We've been asked for a small combat robot with a spinning weapon by a robotics club that fights in the 200 g class. They want two a year, one to fight and one spare. It has to weigh in at 200 g or less, ready to fight, and its opponents weigh the same. Most of those ride about 1 mm off the floor, and the club wants to get under them and throw them. Arenas are indoors with flat floors. It should do at least 0.8 m/s and last a three-minute fight on one charge. If the weapon hits something and stops dead, the robot has to carry on fighting.

The club has chargers for 7.4 V lithium packs and three-channel 2.4 GHz transmitters, so work with those. The robot travels in a case with compartments 165 mm wide, 120 mm long and 70 mm high, and the weapon has to be able to sit at any angle in there. People will grab it by the body, so allow for a 30 N squeeze from above. Safety matters: power must go off from outside with everything closed up, it must show when it's live, and everything must stop if the radio signal is lost. The weapon also has to be locked while it's carried. Between fights they need to swap a damaged weapon or its motor within ten minutes, with no soldering.

We're a small workshop with a lathe, a mill, filament and resin printers, a router, a vacuum former and a good electronics bench. Outside we can use sheet-metal cutters, foundries, moulders, circuit board makers, plating shops and the usual model and fastener suppliers.

The designer's answer:

**What 200 g leaves to spend**

The outrunner (29 g), two gearmotors (20 g), pack (17 g) and tyres (9 g) take 75 g. Body, weapon, electronics and fasteners share the other 125 g, so mass decides most choices.

The main loads are a hit that stops the weapon dead, a 30 N hand on top, and tyres pushing at their grip limit.

**Choosing the weapon and the body**

| Choice | Taken | Rejected, and why |
|---|---|---|
| Weapon | Vertical bar, front rising | A horizontal bar's hit spins our own robot round. A steel drum 30 across, 30 long and 3 thick weighs about 60 g |
| Weapon drive | Bar directly on the motor | A belt adds a shaft, bearings and two pulleys |
| Ground contact | Two rear wheels and two front tongues | Two more gearmotors and tyres add 29 g before their hubs |
| Body | Printed tub | A folded tub of 1 mm aluminium has about 21,000 mm² of wall, so 57 g, before any motor seats |
| Motor mount | Printed PETG | Aluminium is stiffer. Hit force grows with the root of stiffness, and the motor's bearing has no reserve |

The tub is 87 long without its tongues, 112 wide and 30 high. Its lip is 0.4 thick at the edge. Beside the weapon's slot two tongues, each 12 wide, reach 17 further ahead and rest on the floor. Behind the lip a wedge rises at 67.5 degrees. The teeth rise in front, so a hit throws the opponent up and presses our lip down.

**A bar that reaches past the lip**

The bar sweeps 54.4 mm about an axis 13 behind the lip's edge, so its teeth reach 14.2 ahead of the lip. It runs in a 7.5 mm slot with 2 mm on each side and 2.3 to the slot's rear wall.

A 2300 rpm/V outrunner at 7.4 V turns at 17,000 rpm unloaded. At 27.2 mm radius that is 48 m/s. Bar and bell have about 5.2 kg mm² of inertia, so I estimate the momentum at the tooth as 5.2 × 10⁻⁶ × 1,780 / 0.0272 = 0.34 N s, and the energy is ½ × 0.34 × 48 = 8.2 J. At 15 A the motor gives 0.062 N m. Spin-up takes at least 0.34 × 0.0272 / 0.062 = 0.15 s, and longer in practice as the voltage runs out.

The bar is 3.42 mm wear steel. It is clamped on the motor's M5 stud by a washer and lock nut, and a hit turns the nut tighter.

**Where a dead stop goes**

The bracket bends as a spring and turns that momentum into an estimated 330 N. The model below still reckons with 0.26 N s and 250 N. The bar's middle is 16.3 mm from the inner bearing's middle, and the bearings are 7.5 apart. The outer bearing therefore sees 330 × 16.3 / 7.5 = 717 N, about three times its static rating.

The bracket is a 5 mm plate that thickens below the lid into a buttress and a 7.5 mm flange. The flange stands in a walled pit, held by an M3 bolt from above and an M2.5 screw through the wedge. I estimate about 65 MPa in the plate, past PETG's yield of about 50, and more at a hole's edge and at the buttress's fillet. Bracket and motor are therefore wear parts, and they lift out together.

**Wheels that slip before they stall**

If all the weight is on the tyres and friction is 1, each wheel needs 0.97 N × 0.0165 m = 0.016 N m. A 50:1 gearmotor gives 0.025 steady and 0.106 stalled.

At 6 V it turns at 625 rpm, so 33 mm tyres give 1.08 m/s. With a low pack (6.8 V) and the tyres at their grip limit, about 473 rpm remain, or 0.82 m/s. The radio's end points are set to 80%, which keeps the 6 V motors near their voltage.

The gearbox's own bushes carry the wheel. Each gearbox sits in a close cradle, and a screwed cap stands behind it against side hits.

**Power, switch and leads**

- The pack is two cells, 300 mAh, 75C: 22 A available against 18 A at most. It lies between two foam pads, 12 mm behind the weapon's well.
- With the weapon at speed (about 2 A) and both wheels stalled (2.6 A), three minutes use 4.6 × 180 / 3600 = 0.23 Ah. The remaining 0.07 Ah covers some 17 s at 15 A, but only 2 s if the usual fifth of the charge stays in the pack.
- The power board carries a 20 A main fuse, a 3 A drive fuse, a power light and a brass screw as main switch. Fuses and light are chips soldered on its upper face, as only 2.5 mm are free under the lid. Two turns open it by 1 mm, through a hole in the lid. An O-ring keeps it where it is set.
- Bought modules do the rest: a dual brushed controller with mixer, a 20 A brushless controller and a three-channel receiver. Both controllers stop their motors on signal loss.
- Battery and weapon supply use 20 AWG silicone wire, motor phases 22 AWG. Apart from the aerial, every lead ends in a plug or socket inside the tub, and none crosses a turning joint.

**Making two a year**

No tooling pays at this volume.

| Piece | Material | Process | What it asks of the shape |
|---|---|---|---|
| Chassis | PETG | Printed floor down | Ledges and bosses grow at 45 degrees; 1.2 floor, 1.8 sides |
| Lid | PETG | Printed face down | Ribs point up; only the rear curve needs supports |
| Bracket | PETG | Printed solid on the motor face | Hits run along the layers |
| Hubs, motor clamps | PETG | Printed | Upright bore; clamp stands on its end |
| Bar | Wear steel 450 HB | Laser cut, reamed, teeth ground | Flat outline, stock on the crowns |
| Power board | FR4 | Etched | Heavy copper |
| Five pads | Foam | Cut from sheet | Rounded rectangles |

**Putting it together, and the swap between fights**

1. Melt in the inserts, then fit gearmotors and clamps.
2. Build bracket, motor and bar on the bench, balance them, and lower them into the pit.
3. Fit modules, power board and plugs, then hubs, set screws and tyres.
4. Fit the battery with the switch open, then the lid.

For a swap, take out four lid screws, unplug the battery and the motor, and remove the bolt and the wedge screw. The group then lifts out.

**Check against the brief**

- 200 g: 198.4 g estimated, with 0.3 g for the tongues. A 1.6 g margin is less than the spread of bought parts, so to be tested on a scale.
- Case, 165 × 120 × 70: met, 145.6 × 108 × 60 over tyres, tongues and tooth circle.
- Getting under a 1 mm gap and throwing: to be tested. The lip's edge is 0.4 thick, but above about 9 mm the teeth reach ahead of it, so with the lip alone an upright front would meet the bar first. The tyres lift the rear by 1 mm, which leans the teeth to 14.2 + 32.5 / 92 = 14.6 mm ahead. The tongues reach 17 mm, so they are 17 - 14.6 = 2.4 mm under an upright front when a tooth meets it. Whether that is enough to throw it, the test has to show. The tongues are 0.4 thick at the tip and 0.9 at the root, and one that tears off costs a new tub.
- 0.8 m/s: to be tested. The working above gives 0.82, but less for the moment of a spin-up, when the pack sags to about 6 V: some 0.7 at the grip limit. If the test confirms that, the weapon's current limit has to come down.
- Three minutes: to be tested with real spin-ups. The estimate above uses 0.23 of the pack's 0.3 Ah before them.
- 7.4 V packs, three channels: met, with two 3.7 V cells, and throttle, steering and weapon. 2.4 GHz: open until the club names its transmitters. The receiver has to share their protocol, and they need adjustable end points.
- Fighting on after a dead stop: missed on these estimates, as the plate yields. Before release the bar has to be lighter or slower, or the bracket thicker and the outer bearing bigger. Then it is to be tested at full speed. The bearing's static rating, about 225 N, allows a dent of 1/10,000 of a ball's diameter. Dents grow with about the square of the load, so 717 N makes them (717 / 225)² = 10 times as deep: the bearing turns roughly, but should still turn. Bracket and outer bearing have no reserve. The bent bracket may let the nut touch its recess, or a tooth nick the slot's end. Inspect the bracket after each fight, and turn the bar by hand to feel for a rough bearing. The radio holds the bar to 7.4 / 8.4 = 88%, so that a fresh pack at 8.4 V doesn't take it past the 17,000 rpm reckoned with above. Once the pack is down to 7.4 V, that leaves 0.88 × 17,000 = 15,000 rpm and 0.88² × 8.2 = 6.4 J.
- 30 N from above: to be tested. The lid has ribs for it.
- Power off from outside: met. The switch's 5.6 mm head is reached through a 6.6 mm hole, and two turns lift it 1 mm off its contact.
- Live light: met. A red light sits on the power board under its own hole in the lid. It is fed from behind the main switch and ahead of the drive fuse, so it also shows a live weapon when that fuse has blown. Its 1.8 kΩ resistor lets through (7.4 - 2) / 1800 = 0.003 A.
- Stop on signal loss: both controllers have this function, but how long the bar runs on isn't shown, and has to be timed. The function is checked before each event.
- Weapon lock: missed. A loose clip or wedge still has to be made. Neither tub nor bar has a place for it to grip, so its shape has to be worked out, to hold the bar both ways and not shake loose. It has to tie bar to tub against 0.062 / 0.0272 = 2.3 N at the tooth, until the robot is in the arena.
- Swap without solder: met, if the spare motor already carries its plug. Ten minutes: to be tested.

Two further trade-offs: the wheels are exposed, and upside down the bar stands about 27 mm beyond the tyres, so the robot can't be relied on to drive inverted.

To do next. All three hold up its release:

1. Make the lock, which the model below doesn't have yet.
2. Bring down the load of a dead stop, or strengthen the bracket and the outer bearing, then try dead stops on a fresh pack.
3. Weigh the robot, then try its tongues against an upright front.

design.py (build123d, millimetres) builds the pieces and their assembly, and ends with product, the parts list, where each made piece names the folder of its shop programs. Its other words: bodies: what moves as one, the first standing still; joins: how the copies of a body hold; joints: a tree, each at 0 in the pose drawn; holds_by: the pair that keeps a setting, or hand, or load; flexible: thin and springy; stops: copies that meet at the end of a range; couples: gears, screws, belts and cables; rolls: how it runs on the floor; cables: drawn only; order: each copy with the way it comes from, and how far; show: about six seconds of the product at work; comes_out: pulls right out; along: threaded on before the wire is fixed; yearly: how many are made in a year; spec: the ratings, loads, sizes and flows of such a product; drives: what moves each axis; unit: two parts of one bought reducer or screw. Part 1 of 2:

FILE: design.py
"""A 200 g combat robot: printed wedge tub, two driven rear wheels, and a vertical bar spinner on an outrunner."""
from math import acos, asin, atan2, cos, degrees, hypot, radians, sin, sqrt, tan

from build123d import *

# The chassis is measured from the middle of its lip: x to the rear, y to the robot's right, z up from its underside.

# Tub
WIDTH, HEIGHT = 112, 30
LIP_EDGE, LIP_CORNER = 0.4, 1.5
TONGUE_L, TONGUE_W, TONGUE_T = 17, 12, 0.9  # two tongues beside the bar's slot reach past its teeth; they thicken from the lip's edge to their root
KNEE_X, KNEE_Z = 6.4, 4.4  # where the lip meets the wedge
LEAN = 22.5  # of the wedge, from upright
TAIL_X, TAIL_Z, TAIL_R = 73, 16, 14  # the round rear edge
LENGTH = TAIL_X + TAIL_R
SIDE = 1.8
PANEL_X, PANEL_Z, PANEL_DEEP = (27, 66), (3, 26), 0.6  # a panel is sunk into the inside of each side wall, to keep the robot within its class
FLOOR, REAR, WEDGE, RIB = 1.2, 1.2, 2, 1.2  # walls
TAIL_CHAMFER = 4  # under the rear edge
REAR_TOP = 20  # the lid ends on the rear wall
LEDGE, LEDGE_LAND = 1.3, 0.8  # under the lid
INSIDE = WIDTH / 2 - SIDE
PLAY = 0.2  # between printed pieces
LEAD_IN = 0.4
BRIDGE = 0.2  # at least one layer of the print

# Weapon
SPIN_X, SPIN_Z = 13, 32.5
SLOT_W, SLOT_END = 7.5, 42.5  # the slot runs from the middle to the right
WELL_WALL, WELL_BACK, COLLAR = 1.2, 1.8, 2.2
SLOT_FLOOR = 24  # from here back the floor ties the two halves
BAY_END, BAY_R = 35.8, 16.5  # room for the motor
NUT_ROOM, NUT_END = 8, 18  # scallop under the bar's nut
SWAY_AT = SPIN_X + 1.5, SPIN_Z - 1.2  # both lie back and down, the way that a hit bends the bracket
BAR_T, BAR_HUB, BAR_BORE = 3.42, 11, 5.03  # 10 gauge plate
TOOTH_R, RELIEF, CROWN = 27.2, 10, 5.2  # a tooth as ground new, not blunted: the edge runs outermost, and the crown falls away behind it
BAR_REACH, BAR_EDGE = TOOTH_R * cos(radians(RELIEF)), -TOOTH_R * sin(radians(RELIEF))
BAR_THROAT, BAR_HEEL, ROOT_ANGLE = (24.2, -3.6), (20.8, -8.4), -25  # the ramp that leads the opponent into the hook
BAR_ROOT, THROAT_R, BAR_CHAMFER = 2, 0.5, 0.3
BAR_ANGLE = 75.5
BAR_Y = 2
WASHER_T = 1

# Weapon motor, 2206: heights from its mounting face
BELL_D, BELL_RIM, BELL_TOP, MOTOR_H = 28, 5.4, 16, 18.6
MOTOR_HOLES, MOTOR_SCREW_L = (16, 19), 8  # M3, the standard cross of 22 mm drone motors
BASE_D, BASE_T, BASE_ARM = 25, 3, 5.6
SHAFT_D, STUD_D, STUD_L = 4, 5, 13
TUBE_D, TUBE_H = 11, 13.5
STATOR_D, STACK_Z, STACK, TEETH, TOOTH_W = 22, 7, 6, 12, 1.6
COIL_R, COIL_OVER = (6.6, 10), (2, 1.7)
MAGNETS, MAGNET_T, AIR_GAP = 14, 1.7, 0.2
BEARING, BEARING_RING, BEARING_Z = (4, 9, 4), 5.6, (2, 9.5)  # 684ZZ
CLIP_GROOVE, CLIP_T = 3.2, 0.6  # DIN 6799
SPOKES, SPOKE_W, SEAT_R, KNURLS = 6, 3, 6, 12  # and the knurled propeller seat
MOTOR_Y = BAR_Y - MOTOR_H

# Bracket
BRACKET_T, NOSE_R, BRACKET_END, BRACKET_FOOT = 5, 16.5, 37, 11
BRACKET_Y = MOTOR_Y - BRACKET_T
CHIN_ANGLE, CHIN_R = 235, 22  # the hollow between nose and wedge
RELIEF_D, SPARE_APART, SPARE_D = 8, 14, 3
GROOVE_Z, GROOVE_R, GROOVE_END = 23.6, 3.7, -46  # for the lower motor screw and its key
GROOVE_WALL = 3.4  # the wedge is thickened behind it
WINDOW_W, WINDOW_END, WINDOW_DEEP = 5, -30.5, 3.6
WINDOW_CORBEL_Z, WINDOW_CORBEL = 22, 2  # foot and reach of the corbel behind the window's upper lip
FOOT_Y, FOOT_Z, FOOT_SINK, FOOT_SINK_D = -29, 16, 0.4, 6  # the black screw on the wedge, and its spot face
FOOT_INSERT, FOOT_L = 11.8, 16  # how deep its insert lies behind the wedge, and its length
FLANGE_X, FLANGE_END, FLANGE_Z, FLANGE_T = 21.4, -38, 6.4, 7.5  # the flange that the bracket stands on
BUTTRESS_TOP, BUTTRESS_END = 29.4, -33  # the plate thickens from under the lid down to the flange
BUTTRESS_R, BUTTRESS_ROOT = 24, 1.5  # its hollow flank runs out into the plate, and its front has a fillet
HOLD_AT, HOLD_L, HOLD_POST, HOLD_NUT_Z = (30.5, -34), 14, 9, 1.2  # the bolt that holds the flange down
PIT_WALL, PIT_TOP, PIT_SEAT = 1.6, 13, 2.2  # the pit that keys the flange

# Lid
LID_T, LID_SEAT, LID_FRONT, LID_CORNER = 1.4, 29.4, 19.9, 1.5
LID_TOP, LID_R = LID_SEAT + LID_T, LID_SEAT - TAIL_Z
LID_RIB, LID_RIB_H, LID_RIBS = 1.6, 2.8, (50.6, 4, -26)  # x of the cross rib, y of the long one and of the one beside the notch
NOTCH_X, NOTCH_RIM, NOTCH_R = (37.4, 45.4), 2.2, 1
CORNER_X, CORNER_Y = 23, 50.8
MIDDLE_SCREW = 46, -6.2
TAIL_SCREW_Y, TAIL_SCREW_ANGLE = 33.5, 45
SINK, SINK_D = 3, 4.1  # two of the screws lie sunk in their holes
SWITCH_AT, SWITCH_HOLE = (56.5, 46), 6.6
LIGHT_AT, LIGHT_HOLE = (60.5, 50.8), 3

# Screws and inserts
M2_CLEAR, M25_CLEAR, M3_CLEAR = 2.3, 2.8, 3.3
M2_INSERT, M2_DEEP, M2_BOSS = 3, 4.6, 6.2
M25_INSERT = 3.5
M3_HEAD, M3_WASHER, M3_NUT = (5.5, 3), (3.2, 7, 0.5), (5.5, 2.4)  # ISO 4762, ISO 7089, ISO 4032
INSERT_LEAD = 0.3

# Wheels
AXLE_X, AXLE_Z = 75, 15.5
TYRE_D, TYRE_W, TYRE_SHOULDER = 33, 16, 2.5
SIPES, SIPE_W, SIPE_L, SIPE_DEEP = 48, 0.7, 4.2, 0.5
HUB_D, WHEEL_GAP = 21.5, 0.8
TYRE_WALL, BEAD_RIDGE = 2, 0.7
HUB_WALL, HUB_BOSS, HUB_RIBS, HUB_PLAY = 1.2, 6, 3, 0.1
TYRE_STRETCH = 0.6  # of its bore
SET_IN, SET_L, SET_NUT, SET_NUT_X = 3.4, 5, (4, 1.6), 2.6  # M2 set screw and its captive nut
WHEEL_Y = WIDTH / 2 + WHEEL_GAP + TYRE_W
PITCH = degrees(asin(TYRE_D / 2 / hypot(AXLE_X + TONGUE_L, AXLE_Z)) - atan2(AXLE_Z, AXLE_X + TONGUE_L))  # it rests on the tips of its tongues and its tyres

# N20 gearmotors and their clamps
N20_W, N20_H, N20_GEARS, N20_CAN, N20_TAG = 10, 12, 9, 15, 2
N20_SHAFT, N20_FLAT, N20_OUT, N20_BOSS, N20_SCREWS, N20_TAGS = 3, 2.5, 15, 3.9, 9, 7  # the long-shaft kind, which reaches past the wheel's middle
N20_RATIO, N20_RPM, N20_OHMS = 50, 625, 3.75
END_POINTS = 0.8  # set in the radio, which gives the gearmotors their 6 V
CRADLE_TOP, CRADLE_PLAY = 16.2, 0.1
CLAMP_PINCH = 0.1  # with its ears screwed down, the strap is sprung over the gearbox by this much; the pocket's flats carry the torque
CLAMP_SCREW, CLAMP_Y, CLAMP_L, CLAMP_EAR, CLAMP_ROOF = 8.3, INSIDE - LEDGE - 0.3, 10.4, 1.6, 1.6
CLAMP_SCREW_Y = CLAMP_Y - CLAMP_L / 2

# Battery, modules and their pads
VOLTS = 7.4
BATTERY, BATTERY_AT = (17, 46, 12), (65, -1)  # it lies flat in the middle of the tub, and swells into its two pads
BATTERY_PLAY, FENCE_TOP, FENCE_L = 0.7, 9, 4
BATTERY_PAD, SQUEEZE = (10, 26, 6), 1.8
BATTERY_Z = FLOOR + BATTERY_PAD[2] - SQUEEZE
BATTERY_TOP = BATTERY_Z + BATTERY[2]
BALANCE_AT = BATTERY_AT[0] + BATTERY[0] / 2, BATTERY_AT[1] - 9, 13
MOUNTING_PAD = 16, 10, 1
MODULE_Z, MODULE_T = FLOOR + MOUNTING_PAD[2], 1
ESC, ESC_AT, ESC_JOINT, ESC_PITCH = (22, 12, 4.4), (57, -41), (2.8, 2.2, 2.4), 3.6
DRIVER, DRIVER_AT = (24, 16), (33.5, 37.5)
RECEIVER, RECEIVER_AT, AERIAL_AT = (20, 12), (32, 19), (-8, -3)

# Plugs
PLUG_GRIP = 0.04  # of each plug in its socket
XT30, MR30 = (10.2, 2, 5), (11.5, 3, 3.5)  # Amass: width, poles, pitch
AMASS_H, AMASS_WALL, AMASS_DEEP, AMASS_CUP = 5.2, 0.6, 6, 3
MALE_L, FEMALE_L, LEG_APART = 9, 6.5, 11
XT30_MALE, XT30_FEMALE = (13.1, 10), (8.05, 5)  # XT30PW: from the contact pins to the mating face, and to the legs
JST = {  # pitch, length beyond the end pins, depth, pins from the back, height, height when mated
    "XH": (2.5, 2.45, 5.75, 2.35, 7, 9.8),
    "PH": (2, 1.95, 4.5, 1.7, 6, 8),
    "ZH": (1.5, 1.5, 3.5, 1.3, 4.5, 5.6),
}
SOCKETS = {  # series, poles, module, middle of the pins on it
    "supply": ("XH", 2, DRIVER_AT, (-8.8, 3.8)),
    "right motor": ("PH", 2, DRIVER_AT, (-2.7, 3.8)),
    "left motor": ("PH", 2, DRIVER_AT, (2.8, 3.8)),
    "throttle": ("ZH", 3, RECEIVER_AT, (-2, 2)),
    "steering": ("ZH", 3, RECEIVER_AT, (2.5, 2)),
    "weapon": ("ZH", 3, RECEIVER_AT, (7, 2)),
    "sense": ("ZH", 2, RECEIVER_AT, (2.5, -3.7)),  # the receiver's input for the pack's voltage
}
PHASE_AT, SADDLE_TOP, SADDLE_PLAY = (46, -34.5, 16), 17, 0.1  # mating face of the motor's MR30, which stands on edge in a saddle
PHASE_NOTCH = 2.4  # for its leads, open from above

# Power board with the screw switch
POWER_BOARD, POWER_AT, POWER_Z = (24.5, 28, 1.2), (52.25, 38.5), 25.7
POWER_SCREWS, POWER_STEM = ((43.5, 49), (61, 40.8)), 4
BOARD_HOLE, BOARD_CORNER = 2.2, 1.5
INLET_AT, OUTLET_AT = (56.5, 36), (46.9, 31.5)  # the battery's socket looks to the left, the weapon's ahead
DRIVE_LEADS = (41.8, 41.3), (41.8, 44.3)  # minus, plus
CHIP, CHIP_Z = (3.2, 1.6, 0.8), POWER_Z + POWER_BOARD[2]  # size 1206, on the board's upper face
MAIN_FUSE_AT, DRIVE_FUSE_AT, RESISTOR_AT = (54, 39.5), (45.5, 44.3), (50.5, 51)  # the light lies under its hole in the lid
PIN_HOLE, LEG_HOLE, LEAD_HOLE, SWITCH_BORE = 1.9, 1, 1.15, 3.4
CONTACT = 4.3, 8, 0.5  # DIN 433 M4: its wide bore keeps it clear of the opened screw
SWITCH_L, SWITCH_RING, SWITCH_CUP = 8, (2.5, 1.5), (8, 1.8)  # the O-ring that brakes the screw; outside and depth of its cup
SWITCH_Z, SWITCH_CUP_Z = POWER_Z + POWER_BOARD[2] + CONTACT[2], POWER_Z - M3_NUT[1] - PLAY

UP = Align.CENTER, Align.CENTER, Align.MIN
DOWN = Align.CENTER, Align.CENTER, Align.MAX
WEDGE_OUT = Vector(-cos(radians(LEAN)), 0, sin(radians(LEAN)))
TAIL_OUT = Vector(sin(radians(TAIL_SCREW_ANGLE)), 0, cos(radians(TAIL_SCREW_ANGLE)))


def wedge_x(z, depth=0):
    """The wedge's face at height z, or the plane that lies depth behind it."""
    return KNEE_X + (z - KNEE_Z) * tan(radians(LEAN)) + depth / cos(radians(LEAN))


def on_wedge(y, z, depth=0):
    return Plane(Vector(wedge_x(z), y, z) - WEDGE_OUT * depth, x_dir=(0, -1, 0), z_dir=WEDGE_OUT)


def on_tail(radius):
    return Plane(Vector(TAIL_X, TAIL_SCREW_Y, TAIL_Z) + TAIL_OUT * radius, x_dir=(0, 1, 0), z_dir=TAIL_OUT)


def across(y):
    """The side view at y; it extrudes to the robot's left."""
    return Plane.XZ.offset(-y)


LID_SCREWS = [(CORNER_X, -CORNER_Y, LID_SEAT), (CORNER_X, CORNER_Y, LID_SEAT - SINK), (*MIDDLE_SCREW, LID_SEAT - SINK)]
CLAMP_SCREWS = [(AXLE_X + a * CLAMP_SCREW, s * CLAMP_SCREW_Y, CRADLE_TOP) for s in (-1, 1) for a in (-1, 1)]
POWER_POSTS = [(x, y, POWER_Z) for x, y in POWER_SCREWS]
SPOT_FACE = 0.2  # flat for the screw on the lid's round edge


def side_view():
    with BuildSketch() as view:
        with BuildLine():
            Polyline((LENGTH, TAIL_Z), (LENGTH, TAIL_CHAMFER), (LENGTH - TAIL_CHAMFER, 0), (0, 0), (0, LIP_EDGE),
                     (KNEE_X, KNEE_Z), (wedge_x(HEIGHT), HEIGHT), (TAIL_X, HEIGHT))
            RadiusArc((TAIL_X, HEIGHT), (LENGTH, TAIL_Z), TAIL_R)
        make_face()
    return view.sketch


def lid_plan(play):
    """The lid from above with its stepped notch, grown by play."""
    half, front, back = INSIDE - PLAY + play, LID_FRONT - play, LENGTH + 2
    left, step, right = BRACKET_Y - 2 * PLAY + play, -NOTCH_RIM - PLAY + play, SLOT_W + NOTCH_RIM + PLAY - play
    near, far = NOTCH_X[0] - play, NOTCH_X[1] - play
    clear, scallop = SWAY_AT[0] + NUT_ROOM + PLAY - play, NUT_END + PLAY - play  # room for the bar's nut
    with BuildSketch() as plan:
        Polygon((front, -half), (back, -half), (back, half), (front, half), (front, scallop), (clear, scallop), (clear, right), (far, right), (far, step),
                (near, step), (near, left), (front, left), align=None)
        fillet([v for v in plan.vertices() if v.X < LID_FRONT + 1 and abs(v.Y) > INSIDE - 1], LID_CORNER + play)
        fillet([v for v in plan.vertices() if abs(v.X - near) + abs(v.Y - step) < 0.01], NOTCH_R + play)
    return plan.sketch


def corbel(x, y, top, toward, reach):
    """A boss for an M2 insert that grows out of a wall at 45 degrees; the wall lies reach away, toward that angle."""
    r, land = M2_BOSS / 2, M2_DEEP - 1
    with BuildPart() as boss:
        with BuildSketch(Plane.XZ):
            Polygon((-r, 0), (-r, -land), (reach, -land - r - reach), (reach, 0), align=None)
        extrude(amount=r, both=True)
        with BuildSketch():
            Circle(r)
            Rectangle(reach, M2_BOSS, align=(Align.MIN, Align.CENTER))
        extrude(amount=-HEIGHT, mode=Mode.INTERSECT)
    return Location((x, y, top), (0, 0, toward)) * boss.part


def insert_hole(d, depth):
    """A bore down from z = 0, with a lead-in that centres the hot insert."""
    with BuildPart(mode=Mode.PRIVATE) as bore:
        Cylinder(d / 2, depth, align=DOWN)
        Cone(d / 2, d / 2 + INSERT_LEAD, INSERT_LEAD, align=DOWN)
    return bore.part


def cove(radius):
    """The section of a fillet that fills the corner between -x and +y."""
    with BuildSketch(mode=Mode.PRIVATE) as section:
        Rectangle(radius, radius, align=(Align.MAX, Align.MIN))
        with Locations((-radius, radius)):
            Circle(radius, mode=Mode.SUBTRACT)
    return section.sketch


def make_chassis():
    ledge_z = LID_SEAT - LEDGE_LAND
    well = [(0, MOTOR_Y - WELL_WALL), (BAY_END + WELL_WALL, MOTOR_Y - WELL_WALL), (BAY_END + WELL_WALL, -WELL_WALL),
            (SLOT_END + WELL_BACK, -WELL_WALL), (SLOT_END + WELL_BACK, SLOT_W + WELL_WALL), (0, SLOT_W + WELL_WALL)]
    with BuildPart() as tub:
        # Outer body, hollowed from above
        with BuildSketch(Plane.XZ):
            add(side_view())
        extrude(amount=WIDTH / 2, both=True)
        with BuildSketch():
            RectangleRounded(LENGTH + 10, WIDTH, LIP_CORNER, align=(Align.MIN, Align.CENTER))
        extrude(amount=HEIGHT, mode=Mode.INTERSECT)
        skin = tub.part
        with BuildSketch(Plane.XZ):
            Polygon((wedge_x(FLOOR, WEDGE), FLOOR), (LENGTH - TAIL_CHAMFER - REAR / 2, FLOOR), (LENGTH - REAR, TAIL_CHAMFER + REAR / 2),
                    (LENGTH - REAR, REAR_TOP), (LENGTH, REAR_TOP), (LENGTH, HEIGHT), (wedge_x(HEIGHT, WEDGE), HEIGHT), align=None)
        extrude(amount=INSIDE, both=True, mode=Mode.SUBTRACT)

        # Ledges for the lid, at the front and along both sides
        with BuildSketch(Plane.XZ):
            lip = LID_FRONT + LEDGE
            Polygon((lip - 5, ledge_z - 5), (lip, ledge_z), (lip, HEIGHT), (wedge_x(HEIGHT, 1), HEIGHT), align=None)
        extrude(amount=INSIDE, both=True)
        for s in (-1, 1):
            with BuildSketch(Plane.YZ.offset(TAIL_X)) as ledge:
                Polygon(*[(s * y, z) for y, z in ((INSIDE, LID_SEAT), (INSIDE - LEDGE, LID_SEAT), (INSIDE - LEDGE, ledge_z), (INSIDE, ledge_z - LEDGE))][::s], align=None)
            extrude(amount=TAIL_X - LID_FRONT, dir=(-1, 0, 0))
            revolve(ledge.sketch.faces(), Axis((TAIL_X, 0, TAIL_Z), (0, 1, 0)), 90)

        # Sunk panels of the side walls
        with BuildSketch(Plane.YZ.offset(PANEL_X[0])) as panels:
            with Locations((0, PANEL_Z[0])):
                Rectangle(2 * (INSIDE + PANEL_DEEP), PANEL_Z[1] - PANEL_Z[0], align=(Align.CENTER, Align.MIN))
            chamfer(panels.vertices(), PANEL_DEEP)
        extrude(amount=PANEL_X[1] - PANEL_X[0], mode=Mode.SUBTRACT)

        # Walls of the weapon well, with a collar under the lid
        with BuildSketch():
            Polygon(*well, align=None)
        extrude(amount=HEIGHT)
        with BuildSketch(Plane.XY.offset(ledge_z)) as collar:
            Polygon(*well, align=None)
            offset(amount=COLLAR, kind=Kind.INTERSECTION)
        extrude(amount=HEIGHT - ledge_z)
        extrude(collar.sketch, amount=-COLLAR, taper=45)

        # Backing of the key groove and of the nut's scallop
        with BuildSketch(across(BRACKET_Y)):
            Polygon((wedge_x(15, 1), 15), (wedge_x(19, GROOVE_WALL), 19), (wedge_x(ledge_z, GROOVE_WALL), ledge_z), (wedge_x(ledge_z, 1), ledge_z), align=None)
        extrude(amount=BRACKET_Y - GROOVE_END + RIB)
        with BuildSketch(across(NUT_END + RIB)):
            rear, foot = SWAY_AT[0] + NUT_ROOM + 2 * RIB, 16
            Polygon((wedge_x(foot, 1), foot), (rear, foot + rear - wedge_x(foot, 1)), (rear, HEIGHT), (wedge_x(HEIGHT, 1), HEIGHT), align=None)
        extrude(amount=NUT_END + RIB - SLOT_W)

        # Pit of the bracket: its front wall makes a box with wedge and floor, and its bulkhead runs out to the side wall
        front, back, end = FLANGE_X - PIT_WALL, BRACKET_END + PLAY, FLANGE_END - PLAY - RIB
        with Locations((front, end, 0)):
            Box(PIT_WALL, -end, HEIGHT, align=Align.MIN)
        with BuildSketch(across(BRACKET_Y)):  # the window's upper lip grows from this wall at 45 degrees
            tip = front - WINDOW_CORBEL
            Polygon((front, WINDOW_CORBEL_Z), (front, ledge_z), (tip, ledge_z), (tip, WINDOW_CORBEL_Z + WINDOW_CORBEL), align=None)
        extrude(amount=BRACKET_Y - WINDOW_END)
        with BuildSketch(Plane.YZ.offset(back)):  # behind the plate it rises to the lid
            Polygon((-WIDTH / 2, 0), (-WELL_WALL, 0), (-WELL_WALL, PIT_TOP), (MOTOR_Y, PIT_TOP), (MOTOR_Y, LID_SEAT), (BRACKET_Y - LEDGE, LID_SEAT),
                    (BRACKET_Y - BRACKET_T, PIT_TOP), (-WIDTH / 2, PIT_TOP), align=None)
        extrude(amount=RIB)
        with Locations((BAY_END, BRACKET_Y, 0)):
            Box(back - BAY_END, -BRACKET_Y - WELL_WALL, PIT_TOP, align=Align.MIN)
        with Locations((0, end, 0)):
            Box(back, RIB, PIT_TOP, align=Align.MIN)
        with BuildSketch():  # seats of the flange
            with Locations((front, MOTOR_Y)):
                Rectangle(back - front, PIT_SEAT, align=(Align.MIN, Align.MAX))
            with Locations((front, HOLD_AT[1])):
                Rectangle(back - front, PIT_SEAT, align=(Align.MIN, Align.CENTER))
            with Locations(HOLD_AT):
                Circle(HOLD_POST / 2)
        extrude(amount=FLANGE_Z)
        with BuildSketch(Plane.YZ.offset(FLANGE_X).shift_origin((FLANGE_X, FOOT_Y, 0))):  # sleeve of the black screw, on a web
            side = (RIB / 2, 0), (RIB / 2, FLANGE_Z), (FOOT_SINK_D / 2, FLANGE_Z + (FOOT_SINK_D - RIB) / 2), (FOOT_SINK_D / 2, FOOT_Z + FOOT_SINK_D / 2)
            Polygon(*side, *[(-y, z) for y, z in side[::-1]], align=None)
        extrude(amount=-FLANGE_X)

        # Bosses of the lid
        for (x, y, top), toward, reach in zip(LID_SCREWS, (-90, 90, 115), (4, 4, 6.5)):
            add(corbel(x, y, top, toward, reach))
        with BuildSketch(on_tail(LID_R)):
            with Locations((0, M2_BOSS / 2)):
                Rectangle(M2_BOSS, 3 * M2_BOSS, align=(Align.CENTER, Align.MAX))
        extrude(amount=-(M2_DEEP - 0.6))

        # Cradles of the gearmotors
        for s in (-1, 1):
            with Locations((AXLE_X, s * (INSIDE - (N20_GEARS + RIB) / 2), 0)):
                Box(N20_W + 2 * (CRADLE_PLAY + RIB), N20_GEARS + RIB, CRADLE_TOP, align=UP)
        for x, y, top in CLAMP_SCREWS:
            add(corbel(x, y, top, 180 if x > AXLE_X else 0, CLAMP_SCREW - N20_W / 2 - CRADLE_PLAY))
        for s in (-1, 1):
            with Locations((AXLE_X, s * (INSIDE - N20_GEARS), AXLE_Z - N20_H / 2)):
                Box(N20_W + 2 * CRADLE_PLAY, 2 * N20_GEARS, N20_H, align=UP, mode=Mode.SUBTRACT)
            with Locations((AXLE_X, s * (INSIDE - N20_GEARS / 2), FLOOR)):
                Box(N20_W + 2 * CRADLE_PLAY, N20_GEARS - 2 * RIB, AXLE_Z, align=UP, mode=Mode.SUBTRACT)
        with BuildSketch(Plane.XY.offset(CRADLE_TOP)):
            with Locations(*[(AXLE_X, s * (INSIDE - N20_GEARS)) for s in (-1, 1)]):
                Rectangle(N20_W + 2 * (CRADLE_PLAY + LEAD_IN), 2 * N20_GEARS)
        extrude(amount=-LEAD_IN, taper=45, mode=Mode.SUBTRACT)

        # Post and corbel of the power board, and the cup of the switch's O-ring on a web between post and wall
        with Locations((*POWER_SCREWS[1], POWER_Z - M2_DEEP)):
            Cylinder(M2_BOSS / 2, M2_DEEP, align=UP)
            Cone(POWER_STEM / 2, M2_BOSS / 2, M2_BOSS - POWER_STEM, align=DOWN)
            Cylinder(POWER_STEM / 2, POWER_Z - M2_DEEP, align=DOWN)
        add(corbel(*POWER_POSTS[0], 90, INSIDE + 1 - POWER_SCREWS[0][1]))
        cup_r, cup_foot = SWITCH_CUP[0] / 2, SWITCH_CUP_Z - SWITCH_CUP[1] - RIB
        with Locations((*SWITCH_AT, cup_foot)):
            Cylinder(cup_r, SWITCH_CUP_Z - cup_foot, align=UP)
            Cone(RIB / 2, cup_r, cup_r - RIB / 2, align=DOWN)
        with BuildSketch():
            for start, stop in ((POWER_SCREWS[1], SWITCH_AT), (SWITCH_AT, (SWITCH_AT[0], INSIDE + PANEL_DEEP))):
                with Locations(Location((Vector(start) + Vector(stop)) / 2, degrees(atan2(stop[1] - start[1], stop[0] - start[0])))):
                    SlotCenterToCenter((Vector(stop) - Vector(start)).length, RIB)
        extrude(amount=cup_foot)

        # Corner fences of the battery, and the saddle of the motor's socket
        room = [size + 2 * BATTERY_PLAY for size in BATTERY[:2]]
        with BuildSketch():
            with Locations(BATTERY_AT):
                Rectangle(room[0] + 2 * RIB, room[1] + 2 * RIB)
                Rectangle(*room, mode=Mode.SUBTRACT)
                Rectangle(BATTERY[0] - 2 * FENCE_L, 2 * BATTERY[1], mode=Mode.SUBTRACT)
                Rectangle(2 * BATTERY[0], BATTERY[1] - 2 * FENCE_L, mode=Mode.SUBTRACT)
        extrude(amount=FENCE_TOP)
        with BuildSketch(Plane.XY.offset(FENCE_TOP)):
            with Locations(BATTERY_AT):
                Rectangle(room[0] + 2 * LEAD_IN, room[1] + 2 * LEAD_IN)
        extrude(amount=-LEAD_IN, taper=45, mode=Mode.SUBTRACT)
        with BuildSketch(across(PHASE_AT[1] - PLAY).shift_origin((PHASE_AT[0], PHASE_AT[1] - PLAY, 0))):
            half, bed = AMASS_H / 2 + SADDLE_PLAY, PHASE_AT[2] - MR30[0] / 2
            side = (half + RIB, 0), (half + RIB, SADDLE_TOP), (half + LEAD_IN, SADDLE_TOP), (half, SADDLE_TOP - LEAD_IN), (half, bed)
            Polygon(*side, *[(-x, z) for x, z in side[::-1]], align=None)
            Polygon((-half, FLOOR), (half, FLOOR), (half, bed - RIB - half), (0, bed - RIB), (-half, bed - RIB - half), align=None, mode=Mode.SUBTRACT)
        extrude(amount=FEMALE_L - PLAY)
        add(skin, mode=Mode.INTERSECT)

        # Tongues on both sides of the bar's slot
        for right in (0, SLOT_W + TONGUE_W):
            with BuildSketch(across(right)):
                Polygon((-TONGUE_L, 0), (1, 0), (1, TONGUE_T), (-TONGUE_L, LIP_EDGE), align=None)
            extrude(amount=TONGUE_W)

        # Rebate for the lid, and room for its two sunk bosses
        with BuildPart(mode=Mode.SUBTRACT):
            with BuildSketch(Plane.XZ):
                Polygon((0, LID_SEAT), (TAIL_X, LID_SEAT), (TAIL_X, REAR_TOP), (LENGTH + 1, REAR_TOP), (LENGTH + 1, HEIGHT + 1), (0, HEIGHT + 1), align=None)
                with Locations((TAIL_X, TAIL_Z)):
                    Circle(LID_R, mode=Mode.SUBTRACT)
            extrude(amount=WIDTH / 2, both=True)
            with Locations(*LID_SCREWS[1:]):
                Cylinder(M2_BOSS / 2 + PLAY, SINK + 1, align=UP)
            extrude(lid_plan(PLAY), amount=HEIGHT + 1, mode=Mode.INTERSECT)

        # Bar slot, motor bay and bracket slot
        with BuildSketch(across(SLOT_W)):
            Polygon((-1, 0), (SLOT_FLOOR, 0), (SLOT_FLOOR, FLOOR), (SLOT_END, FLOOR), (SLOT_END, HEIGHT), (-1, HEIGHT), align=None)
        extrude(amount=SLOT_W, mode=Mode.SUBTRACT)
        with BuildSketch(across(-WELL_WALL)):
            Polygon((wedge_x(FLOOR, WEDGE), FLOOR), (BAY_END, FLOOR), (BAY_END, HEIGHT), (wedge_x(HEIGHT, WEDGE), HEIGHT), align=None)
            with Locations((front, 0)):
                Rectangle(PIT_WALL, SPIN_Z - BAY_R / 2, align=Align.MIN, mode=Mode.SUBTRACT)
        extrude(amount=-WELL_WALL - MOTOR_Y, mode=Mode.SUBTRACT)
        with BuildSketch(across(0)):
            with Locations(SWAY_AT):
                Circle(BAY_R)
        extrude(amount=-MOTOR_Y, mode=Mode.SUBTRACT)
        with BuildSketch(across(NUT_END)):
            with Locations(SWAY_AT):
                Circle(NUT_ROOM)
        extrude(amount=NUT_END, mode=Mode.SUBTRACT)
        with Locations((0, BRACKET_Y - PLAY, BRACKET_FOOT - PLAY)):
            Box(back, BRACKET_T + 2 * PLAY, HEIGHT, align=Align.MIN, mode=Mode.SUBTRACT)

        # The pit is open from above, and so is the notch for the motor's leads
        with Locations((FLANGE_X, FLANGE_END - PLAY, FLANGE_Z)):
            Box(back - FLANGE_X, MOTOR_Y - FLANGE_END + 2 * PLAY, HEIGHT, align=Align.MIN, mode=Mode.SUBTRACT)
        with BuildSketch(Plane.XY.offset(BRACKET_FOOT - PLAY)):  # its front wall is rounded for the buttress's fillet
            with Locations((FLANGE_X, BRACKET_Y - PLAY)):
                add(cove(BUTTRESS_ROOT), rotation=90)
        extrude(amount=HEIGHT, mode=Mode.SUBTRACT)
        with Locations((FLANGE_X, MOTOR_Y, PIT_TOP)):
            Box(SLOT_END - FLANGE_X, PHASE_NOTCH, HEIGHT, align=Align.MIN, mode=Mode.SUBTRACT)
        with Locations((back, MOTOR_Y, PIT_TOP)):  # the collar ends at the notch
            with Locations((RIB, 0, 0)):
                Box(COLLAR, BRACKET_T, HEIGHT, align=(Align.MIN, Align.MAX, Align.MIN), mode=Mode.SUBTRACT)

        # Groove and window at the lower motor screw
        with BuildSketch(across(BRACKET_Y)):
            with Locations((SPIN_X, GROOVE_Z)):
                Circle(GROOVE_R)
        extrude(amount=BRACKET_Y - GROOVE_END, mode=Mode.SUBTRACT)
        with BuildSketch(on_wedge(BRACKET_Y, GROOVE_Z - 0.6)):
            with Locations(((BRACKET_Y - WINDOW_END - WINDOW_W) / 2 + 1, 0)):
                SlotOverall(BRACKET_Y - WINDOW_END + WINDOW_W - 2, WINDOW_W)
        extrude(amount=-WINDOW_DEEP, mode=Mode.SUBTRACT)
        with Locations((SPIN_X, BRACKET_Y, GROOVE_Z)):  # the groove's upper lip is nicked, so that the screw's head comes down past it
            Box(M3_HEAD[0] + 4 * PLAY, M3_HEAD[1] + 2 * PLAY, HEIGHT, align=(Align.CENTER, Align.MAX, Align.MIN), mode=Mode.SUBTRACT)

        # Holes: inserts, bracket's screws, switch, gearmotor bosses
        with Locations(*LID_SCREWS, *CLAMP_SCREWS, *POWER_POSTS, on_tail(LID_R)):
            add(insert_hole(M2_INSERT, M2_DEEP), mode=Mode.SUBTRACT)
        with Locations(on_wedge(FOOT_Y, FOOT_Z)):
            CounterBoreHole(M25_CLEAR / 2, FOOT_SINK_D / 2, FOOT_SINK, FOOT_INSERT + 1)
        with Locations((*HOLD_AT, FLANGE_Z)):
            Hole(M3_CLEAR / 2, FLANGE_Z)
        with BuildSketch():
            with Locations(HOLD_AT):
                RegularPolygon((M3_NUT[0] + PLAY) / 2, 6, major_radius=False)
        extrude(amount=HOLD_NUT_Z + M3_NUT[1], mode=Mode.SUBTRACT)
        with Locations((*HOLD_AT, HOLD_NUT_Z + M3_NUT[1])):  # two steps, so that the nut's roof prints as straight bridges
            Box(M3_CLEAR, M3_NUT[0] + PLAY, BRIDGE, align=UP, mode=Mode.SUBTRACT)
            Box(M3_CLEAR, M3_CLEAR, 2 * BRIDGE, align=UP, mode=Mode.SUBTRACT)
        with Locations((*SWITCH_AT, SWITCH_CUP_Z)):
            Cylinder(SWITCH_RING[0] / 2 + SWITCH_RING[1], SWITCH_CUP[1], align=DOWN, mode=Mode.SUBTRACT)
            Cylinder(M3_CLEAR / 2, SWITCH_CUP_Z - SWITCH_Z + SWITCH_L + 0.6, align=DOWN, mode=Mode.SUBTRACT)
        for s in (-1, 1):
            with Locations(Plane((AXLE_X, s * INSIDE, AXLE_Z), z_dir=(0, s, 0))):
                Cylinder(N20_BOSS / 2 + PLAY, SIDE, align=UP, mode=Mode.SUBTRACT)
                Cone(N20_BOSS / 2 + PLAY + LEAD_IN, N20_BOSS / 2 + PLAY, LEAD_IN, align=UP, mode=Mode.SUBTRACT)
    return tub.part


def make_lid():
    with BuildPart() as lid:
        with BuildSketch(Plane.XZ):
            with Locations((TAIL_X, TAIL_Z)):
                Circle(LID_R + LID_T)
                Circle(LID_R, mode=Mode.SUBTRACT)
            with Locations((TAIL_X, REAR_TOP + PLAY)):
                Rectangle(HEIGHT, HEIGHT, align=Align.MIN, mode=Mode.INTERSECT)
            with Locations((0, LID_SEAT)):
                Rectangle(TAIL_X, LID_T, align=Align.MIN)
        extrude(amount=WIDTH / 2, both=True)
        with Locations(*LID_SCREWS[1:]):
            Cylinder(M2_BOSS / 2, SINK, align=UP)
        extrude(lid_plan(0), amount=LID_TOP + 1, mode=Mode.INTERSECT)
        with BuildSketch(Plane.XY.offset(LID_SEAT)):  # three ribs
            with Locations((LID_RIBS[0], -CORNER_Y)):
                Rectangle(LID_RIB, CORNER_Y + POWER_AT[1] - POWER_BOARD[1] / 2 - 1, align=(Align.CENTER, Align.MIN))
            with Locations((SLOT_END + WELL_BACK + COLLAR + 2 * PLAY, LID_RIBS[1])):
                Rectangle(TAIL_X - SLOT_END, LID_RIB, align=(Align.MIN, Align.CENTER))
            with Locations((LID_RIBS[0], LID_RIBS[2])):
                Rectangle(LID_RIBS[0] - FLANGE_X - 2 * PLAY, LID_RIB, align=(Align.MAX, Align.CENTER))
        extrude(amount=-LID_RIB_H)
        with BuildSketch(Plane.XY.offset(LID_SEAT)):  # the frame that presses on the battery's pad
            with Locations(BATTERY_AT):
                RectangleRounded(BATTERY_PAD[0] - 2, BATTERY_PAD[1] - 4, 2)
                RectangleRounded(BATTERY_PAD[0] - 2 - 2 * RIB, BATTERY_PAD[1] - 4 - 2 * RIB, 2 - RIB, mode=Mode.SUBTRACT)
        extrude(amount=BATTERY_TOP + BATTERY_PAD[2] - SQUEEZE - LID_SEAT)
        with Locations(*[(x, y, z + LID_T) for x, y, z in LID_SCREWS[1:]]):
            Cylinder(SINK_D / 2, SINK, align=UP, mode=Mode.SUBTRACT)
        with Locations(on_tail(LID_R + LID_T - SPOT_FACE)):
            Cylinder(SINK_D / 2, 1, align=UP, mode=Mode.SUBTRACT)
        with Locations(*LID_SCREWS, on_tail(LID_R)):
            Hole(M2_CLEAR / 2, SINK)
        for at, d in ((SWITCH_AT, SWITCH_HOLE), (LIGHT_AT, LIGHT_HOLE)):
            with Locations((*at, LID_TOP)):
                Hole(d / 2, 2 * LID_T)
    return lid.part


def make_bracket():
    """Origin on the weapon's axis in the motor's seat; x to the rear, y up. With motor and bar on it, it drops into the chassis from above."""
    at = lambda x, z: (x - SPIN_X, z - SPIN_Z)
    rim = lambda angle: (NOSE_R * cos(radians(angle)), NOSE_R * sin(radians(angle)))
    seat = across(MOTOR_Y).shift_origin((SPIN_X, MOTOR_Y, SPIN_Z)).location.inverse()
    tail, toe = at(BRACKET_END, HEIGHT + 0.4), at(wedge_x(BRACKET_FOOT), BRACKET_FOOT)
    tangent = degrees(atan2(tail[1], tail[0]) + acos(NOSE_R / hypot(*tail)))
    long, reach, top = BRACKET_END - FLANGE_X, MOTOR_Y - FLANGE_END, FLANGE_Z + FLANGE_T
    with BuildPart() as bracket:
        with BuildSketch():
            with BuildLine():
                ThreePointArc(rim(tangent), rim(150), rim(CHIN_ANGLE))
                RadiusArc(rim(CHIN_ANGLE), toe, CHIN_R)
                Polyline(toe, at(FLANGE_X, BRACKET_FOOT), at(FLANGE_X, FLANGE_Z), at(BRACKET_END, FLANGE_Z), tail, rim(tangent))
            make_face()
        extrude(amount=BRACKET_T)
        # Flange and buttress
        with Locations(at(FLANGE_X, FLANGE_Z)):
            Box(long, FLANGE_T, reach, align=Align.MIN)
            Box(long, BUTTRESS_TOP - FLANGE_Z, MOTOR_Y - BUTTRESS_END, align=Align.MIN)
        with BuildSketch(Plane.XZ.offset(SPIN_Z - BUTTRESS_TOP)):
            with Locations((FLANGE_X - SPIN_X, BRACKET_T)):
                add(cove(BUTTRESS_ROOT))
        extrude(amount=BUTTRESS_TOP - BRACKET_FOOT)
        with BuildSketch(Plane.YZ):
            tip, heel = (BUTTRESS_TOP - SPIN_Z, BRACKET_T), (top - SPIN_Z, MOTOR_Y - BUTTRESS_END)
            with BuildLine():
                RadiusArc(tip, heel, BUTTRESS_R)
                Polyline(heel, (tip[0], heel[1]), tip)
            make_face()
        extrude(amount=BRACKET_END - SPIN_X, mode=Mode.SUBTRACT)
        chamfer(bracket.faces().sort_by(Axis.Y)[0].edges(), LEAD_IN)
        with Locations(seat * on_wedge(FOOT_Y, FOOT_Z, FOOT_INSERT).location):
            Cylinder(M25_INSERT / 2, FOOT_L + FOOT_SINK + 1 - FOOT_INSERT, align=DOWN, mode=Mode.SUBTRACT)
            Cylinder(M25_INSERT / 2 + INSERT_LEAD, M25_INSERT, align=UP, mode=Mode.SUBTRACT)
        with Locations(seat * Location((*HOLD_AT, top))):
            Hole(M3_CLEAR / 2, FLANGE_T)
            Cylinder(M3_WASHER[1] / 2 + PLAY, HEIGHT, align=UP, mode=Mode.SUBTRACT)
        # Motor's seat: relief for the shaft, its upright pair of M3 holes with their washers let in, and a spare pair
        with Locations((0, 0, BRACKET_T)):
            Hole(RELIEF_D / 2, BRACKET_T)
            with GridLocations(0, MOTOR_HOLES[1], 1, 2):
                CounterBoreHole(M3_CLEAR / 2, (M3_WASHER[1] + PLAY) / 2, M3_WASHER[2], BRACKET_T)
            with GridLocations(SPARE_APART, 0, 2, 1):
                Hole(SPARE_D / 2, BRACKET_T)
    return bracket.part


def bar_outline(stock=0):
    """The bar's two arms on its hub; stock is left on the teeth's crowns for grinding."""
    back, edge, throat = Vector(BAR_REACH, BAR_EDGE + CROWN), Vector(BAR_REACH, BAR_EDGE), Vector(BAR_THROAT)
    flank = atan2(back.Y, back.X) + acos(BAR_HUB / back.length)
    shoulder, root = (Vector(cos(angle), sin(angle)) * BAR_HUB for angle in (flank, radians(ROOT_ANGLE)))
    longer = lambda start, end: end + (end - start) * (stock / (end - start).X)
    with BuildSketch() as outline:
        Circle(BAR_HUB)
        with PolarLocations(0, 2):
            Polygon((0, 0), root, BAR_HEEL, throat, longer(throat, edge), longer(shoulder, back), shoulder, align=None)
        for corner, radius in ((root, BAR_ROOT), (throat, THROAT_R)):
            fillet([v for v in outline.vertices() if abs(abs(v.Y) + corner.Y) < 0.01], radius)
    return outline.sketch


def make_bar():
    """The face z = 0 lies under the nut, which clamps the bar on the bell's knurled seat; a hit turns the nut tighter.
    Each hook faces the way the bar turns, and is ground to an edge of 67 degrees."""
    with BuildPart() as bar:
        extrude(bar_outline(), amount=BAR_T)
        with Locations((0, 0, BAR_T)):
            CounterSinkHole(BAR_BORE / 2, STUD_D / 2 + BAR_CHAMFER, counter_sink_angle=90)  # on the M5 propeller shaft
    return bar.part


def make_hub():
    """The outer face lies on z = 0. The D bore slides on the N20's 3 mm shaft, and a set screw bears on the flat."""
    r, ridge, flat = HUB_D / 2, BEAD_RIDGE, N20_FLAT - N20_SHAFT / 2 + HUB_PLAY / 2
    flats, thick, set_z = SET_NUT[0] + HUB_PLAY, SET_NUT[1] + PLAY, TYRE_W - SET_IN
    with BuildPart() as hub:
        with BuildSketch(Plane.XZ):
            ridges = [p for z in (TYRE_WALL, TYRE_W - TYRE_WALL - 3 * ridge) for p in ((r, z), (r + ridge, z + ridge), (r + ridge, z + 2 * ridge), (r, z + 3 * ridge))]
            Polygon((0, 0), (r, 0), *ridges, (r, TYRE_W - LEAD_IN), (r - LEAD_IN, TYRE_W), (r - HUB_WALL, TYRE_W), (r - HUB_WALL, HUB_WALL),
                    (HUB_BOSS / 2, HUB_WALL), (HUB_BOSS / 2, TYRE_W), (0, TYRE_W), align=None)
        revolve(axis=Axis.Z)
        with PolarLocations(0, HUB_RIBS):
            Box(r - HUB_WALL / 2, HUB_WALL, TYRE_W / 2, align=(Align.MIN, Align.CENTER, Align.MIN))
        # Housing of the nut, on a 45 degree foot
        half, low = flats / 2 + HUB_WALL, set_z - flats * 0.75
        with BuildSketch(Plane.YZ):
            Polygon((0, low - half), (half, low), (half, TYRE_W), (-half, TYRE_W), (-half, low), align=None)
        extrude(amount=SET_NUT_X + SET_NUT[1] + 2.4)
        with BuildSketch(Plane.YZ.offset(SET_NUT_X + SET_NUT[1])):
            with Locations((0, set_z)):
                RegularPolygon(flats / 2, 6, major_radius=False, rotation=90)
                Rectangle(flats, SET_IN, align=(Align.CENTER, Align.MIN))
        extrude(amount=-thick, mode=Mode.SUBTRACT)
        with Locations(Plane((0, 0, set_z), z_dir=(1, 0, 0))):
            Cylinder(M2_CLEAR / 2, HUB_D, align=UP, mode=Mode.SUBTRACT)
        with BuildSketch():
            Circle((N20_SHAFT + HUB_PLAY) / 2)
            with Locations((flat, 0)):
                Rectangle(N20_SHAFT, N20_SHAFT, align=(Align.MIN, Align.CENTER), mode=Mode.SUBTRACT)
        extrude(amount=TYRE_W, mode=Mode.SUBTRACT)
        with Locations((0, 0, TYRE_W)):
            Cone(flat, N20_SHAFT / 2 + LEAD_IN, 0.85, align=DOWN, mode=Mode.SUBTRACT)
    return hub.part


def make_motor_clamp():
    """Origin on the gearmotor's axis at the clamp's inner end, whose round seat stands behind the gearbox; y is up."""
    ear, half = CRADLE_TOP + CLAMP_PINCH - AXLE_Z, N20_W / 2 + CRADLE_PLAY
    behind = INSIDE - N20_GEARS - CRADLE_PLAY - (CLAMP_Y - CLAMP_L)
    with BuildPart() as clamp:
        with BuildSketch() as section:
            with Locations((0, ear)):
                Rectangle(2 * (half + RIB), N20_H / 2 + CLAMP_ROOF - ear, align=(Align.CENTER, Align.MIN))
                Rectangle(2 * CLAMP_SCREW + 4.6, CLAMP_EAR, align=(Align.CENTER, Align.MIN))
            chamfer(section.vertices().group_by(Axis.Y)[-1], 1)
        extrude(amount=CLAMP_L)
        with BuildSketch():
            Circle(N20_H / 2 + PLAY)
            Rectangle(2 * half, 2 * N20_H, mode=Mode.INTERSECT)
        extrude(amount=behind, mode=Mode.SUBTRACT)
        with Locations((0, 0, behind)):
            Box(2 * half, N20_H, CLAMP_L, align=UP, mode=Mode.SUBTRACT)
        with BuildSketch():
            Polygon((-half - LEAD_IN, ear), (half + LEAD_IN, ear), (half, ear + LEAD_IN), (-half, ear + LEAD_IN), align=None)
        extrude(amount=CLAMP_L, mode=Mode.SUBTRACT)
        with Locations(*[Plane((a * CLAMP_SCREW, ear, CLAMP_L / 2), z_dir=(0, 1, 0)) for a in (-1, 1)]):
            Hole(M2_CLEAR / 2, CLAMP_EAR + 1)
    return clamp.part


def pad(length, width, thickness):
    with BuildPart() as foam:
        with BuildSketch():
            RectangleRounded(length, width, 1.5)
        extrude(amount=thickness)
    return foam.part


def make_battery_pad():
    """Drawn at its free thickness; the lid squeezes it by 30%."""
    return pad(*BATTERY_PAD)


def make_mounting_pad():
    return pad(*MOUNTING_PAD)


def on_power_board(x, y):
    return x - POWER_AT[0], y - POWER_AT[1]


def beside(at, apart):
    """Two places either side of at, apart by this vector; the plus pole comes first."""
    return [(at[0] + s * apart[0] / 2, at[1] + s * apart[1] / 2) for s in (-1, 1)]


INLET_PINS, INLET_LEGS = beside(INLET_AT, (XT30[2], 0)), beside((INLET_AT[0], INLET_AT[1] - XT30_MALE[1]), (LEG_APART, 0))
OUTLET_PINS, OUTLET_LEGS = beside(OUTLET_AT, (0, XT30[2])), beside((OUTLET_AT[0] - XT30_FEMALE[1], OUTLET_AT[1]), (0, LEG_APART))


def make_power_board():
    holes = [(POWER_SCREWS, BOARD_HOLE), ([SWITCH_AT], SWITCH_BORE), (INLET_PINS + OUTLET_PINS, PIN_HOLE), (INLET_LEGS + OUTLET_LEGS, LEG_HOLE), (DRIVE_LEADS, LEAD_HOLE)]
    with BuildPart() as board:
        with BuildSketch():
            RectangleRounded(*POWER_BOARD[:2], BOARD_CORNER)
            for places, d in holes:
                with Locations(*[on_power_board(*p) for p in places]):
                    Circle(d / 2, mode=Mode.SUBTRACT)
        extrude(amount=POWER_BOARD[2])
    return board.part


# Bought: tyre

def make_tyre():
    """Its bore is drawn free; the hub stretches it."""
    r, seat = TYRE_D / 2, (HUB_D - TYRE_STRETCH) / 2
    with BuildPart() as tyre:
        with BuildSketch(Plane.XZ) as section:
            with Locations((seat, 0)):
                Rectangle(r - seat, TYRE_W, align=Align.MIN)
            fillet(section.vertices().group_by(Axis.X)[-1], TYRE_SHOULDER)
            with Locations((seat - 2, TYRE_WALL)):
                RectangleRounded(r - seat - TYRE_WALL + 2, TYRE_W - 2 * TYRE_WALL, 1, align=Align.MIN, mode=Mode.SUBTRACT)
        revolve(axis=Axis.Z)
        for z, start in ((1, 0), (TYRE_W - 1 - SIPE_L, 180 / SIPES)):
            with Locations((0, 0, z)):
                with PolarLocations(r - SIPE_DEEP, SIPES, start + 90 / SIPES):
                    Box(1, SIPE_W, SIPE_L, align=(Align.MIN, Align.CENTER, Align.MIN), mode=Mode.SUBTRACT)
    return tyre.part


# Bought: the parts of the weapon motor

MAGNET_R = STATOR_D / 2 + AIR_GAP


def make_motor_base():
    with BuildPart() as base:
        with BuildSketch() as cross:
            Rectangle(BASE_D + 1, BASE_ARM)
            Rectangle(BASE_ARM, BASE_D + 1)
            Circle(TUBE_D / 2 + 0.5)
            Circle(BASE_D / 2, mode=Mode.INTERSECT)
            with GridLocations(MOTOR_HOLES[0], 0, 2, 1):
                Circle(1.5, mode=Mode.SUBTRACT)
            with GridLocations(0, MOTOR_HOLES[1], 1, 2):
                Circle(1.5, mode=Mode.SUBTRACT)
        extrude(amount=BASE_T)
        Cylinder(TUBE_D / 2, TUBE_H, align=UP)
        Cylinder(BEARING[1] / 2 - 0.6, TUBE_H, align=UP, mode=Mode.SUBTRACT)
        Cylinder(BEARING[1] / 2, BEARING_Z[0] + BEARING[2], align=UP, mode=Mode.SUBTRACT)
        with Locations((0, 0, BEARING_Z[1])):
            Cylinder(BEARING[1] / 2, TUBE_H, align=UP, mode=Mode.SUBTRACT)
    return base.part


def make_motor_stator():
    with BuildPart() as core:
        with BuildSketch(Plane.XY.offset(STACK_Z)):
            Circle(STATOR_D / 2)
            Circle(COIL_R[1] + 0.2, mode=Mode.SUBTRACT)
            with PolarLocations(STATOR_D / 2, TEETH, 180 / TEETH):
                Rectangle(3, 1.2, mode=Mode.SUBTRACT)
            with PolarLocations(0, TEETH):
                Rectangle(STATOR_D / 2 - 0.3, TOOTH_W, align=(Align.MIN, Align.CENTER))
            Circle(COIL_R[0] - 0.1)
            Circle(TUBE_D / 2, mode=Mode.SUBTRACT)
        extrude(amount=STACK)
    return core.part


def make_motor_winding():
    low, high = STACK_Z - COIL_OVER[0], STACK_Z + STACK + COIL_OVER[1]
    with BuildPart(mode=Mode.PRIVATE) as coil:
        for r, width in zip(COIL_R, (3.2, 4.6)):
            with BuildSketch(Plane.YZ.offset(r)):
                with Locations((0, (low + high) / 2)):
                    RectangleRounded(width, high - low, 1.5)
        loft()
        with Locations((0, 0, STACK_Z)):
            Box(STATOR_D, TOOTH_W, STACK, align=UP, mode=Mode.SUBTRACT)
    with BuildPart() as winding:
        with PolarLocations(0, TEETH):
            add(coil.part)
        with BuildSketch(Plane.XY.offset(low - 0.4)):  # the wires that link the coils
            Circle(COIL_R[0] + 1)
            Circle(COIL_R[0] - 0.4, mode=Mode.SUBTRACT)
        extrude(amount=1.2)
    return winding.part

def make_motor_bell():
    r, ring, hub = BELL_D / 2, MAGNET_R + MAGNET_T, STUD_D
    with BuildPart() as bell:
        with BuildSketch(Plane.XZ):
            Polygon((ring, BELL_RIM), (r - 0.3, BELL_RIM), (r, BELL_RIM + 0.3), (r, BELL_TOP - 0.5), (r - 0.5, BELL_TOP), (r - 1.5, BELL_TOP + 0.4),
                    (SEAT_R, MOTOR_H - 0.6), (SEAT_R, MOTOR_H), (SHAFT_D / 2, MOTOR_H), (SHAFT_D / 2, TUBE_H), (BEARING_RING / 2, TUBE_H), (hub, BELL_TOP - 0.4),
                    (ring - 1, BELL_TOP - 1), (ring, BELL_TOP - 2), align=None)
        revolve(axis=Axis.Z)
        with BuildSketch(Plane.XY.offset(TUBE_H + 1)):  # cooling windows
            Circle(ring - 1.2)
            Circle(SEAT_R + 0.5, mode=Mode.SUBTRACT)
            with PolarLocations(0, SPOKES):
                Rectangle(r, SPOKE_W, align=(Align.MIN, Align.CENTER), mode=Mode.SUBTRACT)
        extrude(amount=MOTOR_H, mode=Mode.SUBTRACT)
        with Locations((0, 0, MOTOR_H)):  # knurl of the propeller seat
            with PolarLocations(STUD_D / 2 + 0.5, KNURLS):
                Box(SEAT_R, 0.6, 0.3, align=(Align.MIN, Align.CENTER, Align.MAX), mode=Mode.SUBTRACT)
    return bell.part


def make_motor_magnet():
    with BuildPart() as magnet:
        with BuildSketch(Plane.XY.offset(STACK_Z - 0.5)):
            Circle(MAGNET_R + MAGNET_T)
            Circle(MAGNET_R, mode=Mode.SUBTRACT)
            Rectangle(BELL_D, 4.2, align=(Align.MIN, Align.CENTER), mode=Mode.INTERSECT)
        extrude(amount=STACK + 1)
    return magnet.part


def make_motor_shaft():
    r, stud, end, groove = SHAFT_D / 2, STUD_D / 2, MOTOR_H + STUD_L, BEARING_Z[0] - CLIP_T
    with BuildPart() as shaft:
        with BuildSketch(Plane.XZ):
            Polygon((0, 0.5), (r, 0.5), (r, groove), (CLIP_GROOVE / 2, groove), (CLIP_GROOVE / 2, BEARING_Z[0]), (r, BEARING_Z[0]), (r, MOTOR_H),
                    (stud, MOTOR_H), (stud, end - 0.5), (stud - 0.5, end), (0, end), align=None)
        revolve(axis=Axis.Z)
    return shaft.part


def ring(bore, outside, height):
    with BuildPart() as part:
        with BuildSketch():
            Circle(outside / 2)
            Circle(bore / 2, mode=Mode.SUBTRACT)
        extrude(amount=height)
    return part.part


def make_motor_clip():
    with BuildPart() as clip:
        add(ring(CLIP_GROOVE, 7, CLIP_T))
        Box(7, 2.7, 2, align=(Align.MIN, Align.CENTER, Align.CENTER), mode=Mode.SUBTRACT)
    return clip.part


def make_motor_bearing_outer():
    with BuildPart() as outer:
        add(ring(BEARING_RING + 0.1, BEARING[1], BEARING[2]))
        with Locations((0, 0, 0), (0, 0, BEARING[2])):
            Cylinder(BEARING[1] / 2 - 0.7, 0.6, mode=Mode.SUBTRACT)  # shields
    return outer.part


def make_motor_bearing_inner():
    return ring(BEARING[0], BEARING_RING, BEARING[2])


# Bought: the parts of a gearmotor. Its face lies on z = 0 and its shaft points to +z

def make_gearmotor_gearbox():
    with BuildPart() as box:
        for z, t in ((0, 1.2), (-5.2, 0.7), (0.8 - N20_GEARS, 0.8)):  # plates
            with Locations((0, 0, z)):
                Box(N20_W, N20_H, t, align=DOWN)
        with Locations((3.4, 4.2, 0), (-3.4, -4.2, 0)):  # posts
            Cylinder(1.1, N20_GEARS, align=DOWN)
        for x, y, wheels in ((-2, 3.2, ((-1.5, 1, 2), (-3.9, 2.6, 0.9), (-6.3, 2.3, 0.7))), (2, -3.2, ((-3.9, 1, 0.9), (-6.3, 1.2, 0.7), (-7.2, 2.6, 0.7)))):
            with Locations((x, y, 0)):  # the idler clusters on their pins
                Cylinder(0.5, N20_GEARS, align=DOWN)
                for z, r, t in wheels:
                    with Locations((0, 0, z)):
                        Cylinder(r, t, align=DOWN)
        Cylinder(N20_BOSS / 2, 0.6, align=UP)
        Cylinder(N20_SHAFT / 2 + 0.03, 3, mode=Mode.SUBTRACT)
        with Locations((0, 0, -3.6)):
            Cylinder(1.03, 2.3, align=DOWN, mode=Mode.SUBTRACT)
        with Locations((0, 0, -N20_GEARS)):
            Cylinder(2, 0.8, align=UP, mode=Mode.SUBTRACT)
        with GridLocations(0, N20_SCREWS, 1, 2):
            Cylinder(0.8, 1.2, align=DOWN, mode=Mode.SUBTRACT)
    return box.part


def make_gearmotor_can():
    end = -N20_GEARS - N20_CAN
    with BuildPart() as can:
        with BuildSketch(Plane.XY.offset(end)):
            Circle(N20_H / 2)
            Rectangle(N20_W, N20_H, mode=Mode.INTERSECT)
        extrude(amount=N20_CAN)
        with Locations((0, 0, end)):
            Cylinder(2.5, 1.2, align=DOWN)  # rear bush
            with GridLocations(0, N20_TAGS, 1, 2):
                Box(1.5, 0.3, N20_TAG, align=DOWN)  # solder tags
        with Locations((0, 0, end + 2)):
            Cylinder(4.1, N20_CAN - 3, align=UP, mode=Mode.SUBTRACT)  # between the magnets
        with Locations((0, 0, end - 0.8)):
            Cylinder(0.53, N20_CAN + 1, align=UP, mode=Mode.SUBTRACT)
    return can.part


def make_gearmotor_armature():
    end = -N20_GEARS - N20_CAN
    with BuildPart() as armature:
        with BuildSketch(Plane.XY.offset(end + 5)):
            Circle(3.9)
            with PolarLocations(3.5, 3):
                Rectangle(3, 0.9, mode=Mode.SUBTRACT)  # three poles
        extrude(amount=8)
        with Locations((0, 0, end + 2.2)):
            Cylinder(1.4, 2.8, align=UP)  # commutator
        with Locations((0, 0, end - 0.6)):
            Cylinder(0.5, N20_CAN + 2, align=UP)
        with Locations((0, 0, 0.4 - N20_GEARS)):
            Cylinder(1.1, 2.5, align=UP)  # pinion
    return armature.part


def make_gearmotor_shaft():
    with BuildPart() as shaft:
        with Locations((0, 0, -1.4)):
            Cylinder(N20_SHAFT / 2, N20_OUT + 1.4, align=UP)
            Cylinder(2.7, 2, align=DOWN)  # output gear
            Cylinder(1, 4.4, align=DOWN)
        chamfer(shaft.edges().group_by(Axis.Z)[-1], 0.2)
        with Locations((N20_FLAT - N20_SHAFT / 2, 0, 1.2)):
            Box(N20_SHAFT, N20_SHAFT, N20_OUT, align=(Align.MIN, Align.CENTER, Align.MIN), mode=Mode.SUBTRACT)
    return shaft.part


# Bought: battery, modules, sockets and plugs

def make_battery():
    with BuildPart() as pack:
        Box(*BATTERY, align=UP)
        fillet(pack.edges().filter_by(Axis.X), 1.5)
    return pack.part


def make_balance_plug():
    with BuildPart() as plug:
        Box(7.5, 4, 9.8, align=(Align.CENTER, Align.MIN, Align.CENTER))
        with Locations((0, 4, 0)):
            Box(7.5, 1.2, 1)  # key
    return plug.part


def make_weapon_controller():
    length, width, height = ESC
    with BuildPart() as esc:
        Box(length - 6, width, height, align=UP)  # sleeve over the transistors
        fillet(esc.edges().filter_by(Axis.X), 1)
        with Locations((0, 0, 1.6)):
            Box(length, width - 0.6, MODULE_T, align=UP)
            with GridLocations(length - ESC_JOINT[0], ESC_PITCH, 2, 3):
                Box(*ESC_JOINT, align=UP)  # soldered joints
    return esc.part


def make_drive_controller():
    with BuildPart() as driver:
        Box(*DRIVER, MODULE_T, align=UP)
        with Locations((0, -3.4, MODULE_T)):
            with GridLocations(7, 0, 2, 1):
                Box(5, 4.4, 1.2, align=UP)  # bridges
        with Locations((0, 0, MODULE_T)):
            with Locations((9, 3.8), (9, -3.4), (-9, -3.4)):
                Box(3, 3, 1, align=UP)  # processor, regulator and capacitor
    return driver.part


def make_receiver():
    with BuildPart() as receiver:
        Box(*RECEIVER, MODULE_T, align=UP)
        with Locations((-6.6, 2.6, MODULE_T)):
            Box(5, 5, 1, align=UP)  # radio chip
        with Locations((*AERIAL_AT, MODULE_T)):
            Cylinder(1, 1.4, align=UP)  # aerial's socket
    return receiver.part


def make_chip():
    """A fuse, light or resistor of the power board."""
    with BuildPart() as chip:
        Box(*CHIP, align=UP)
    return chip.part


def jst_room(series, poles):
    """The mouth of a socket: its length, its depth, and the y of its middle."""
    pitch, beyond, depth, back = JST[series][:4]
    return (poles - 1) * pitch + 2 * beyond - 1, depth - 1, back - depth / 2
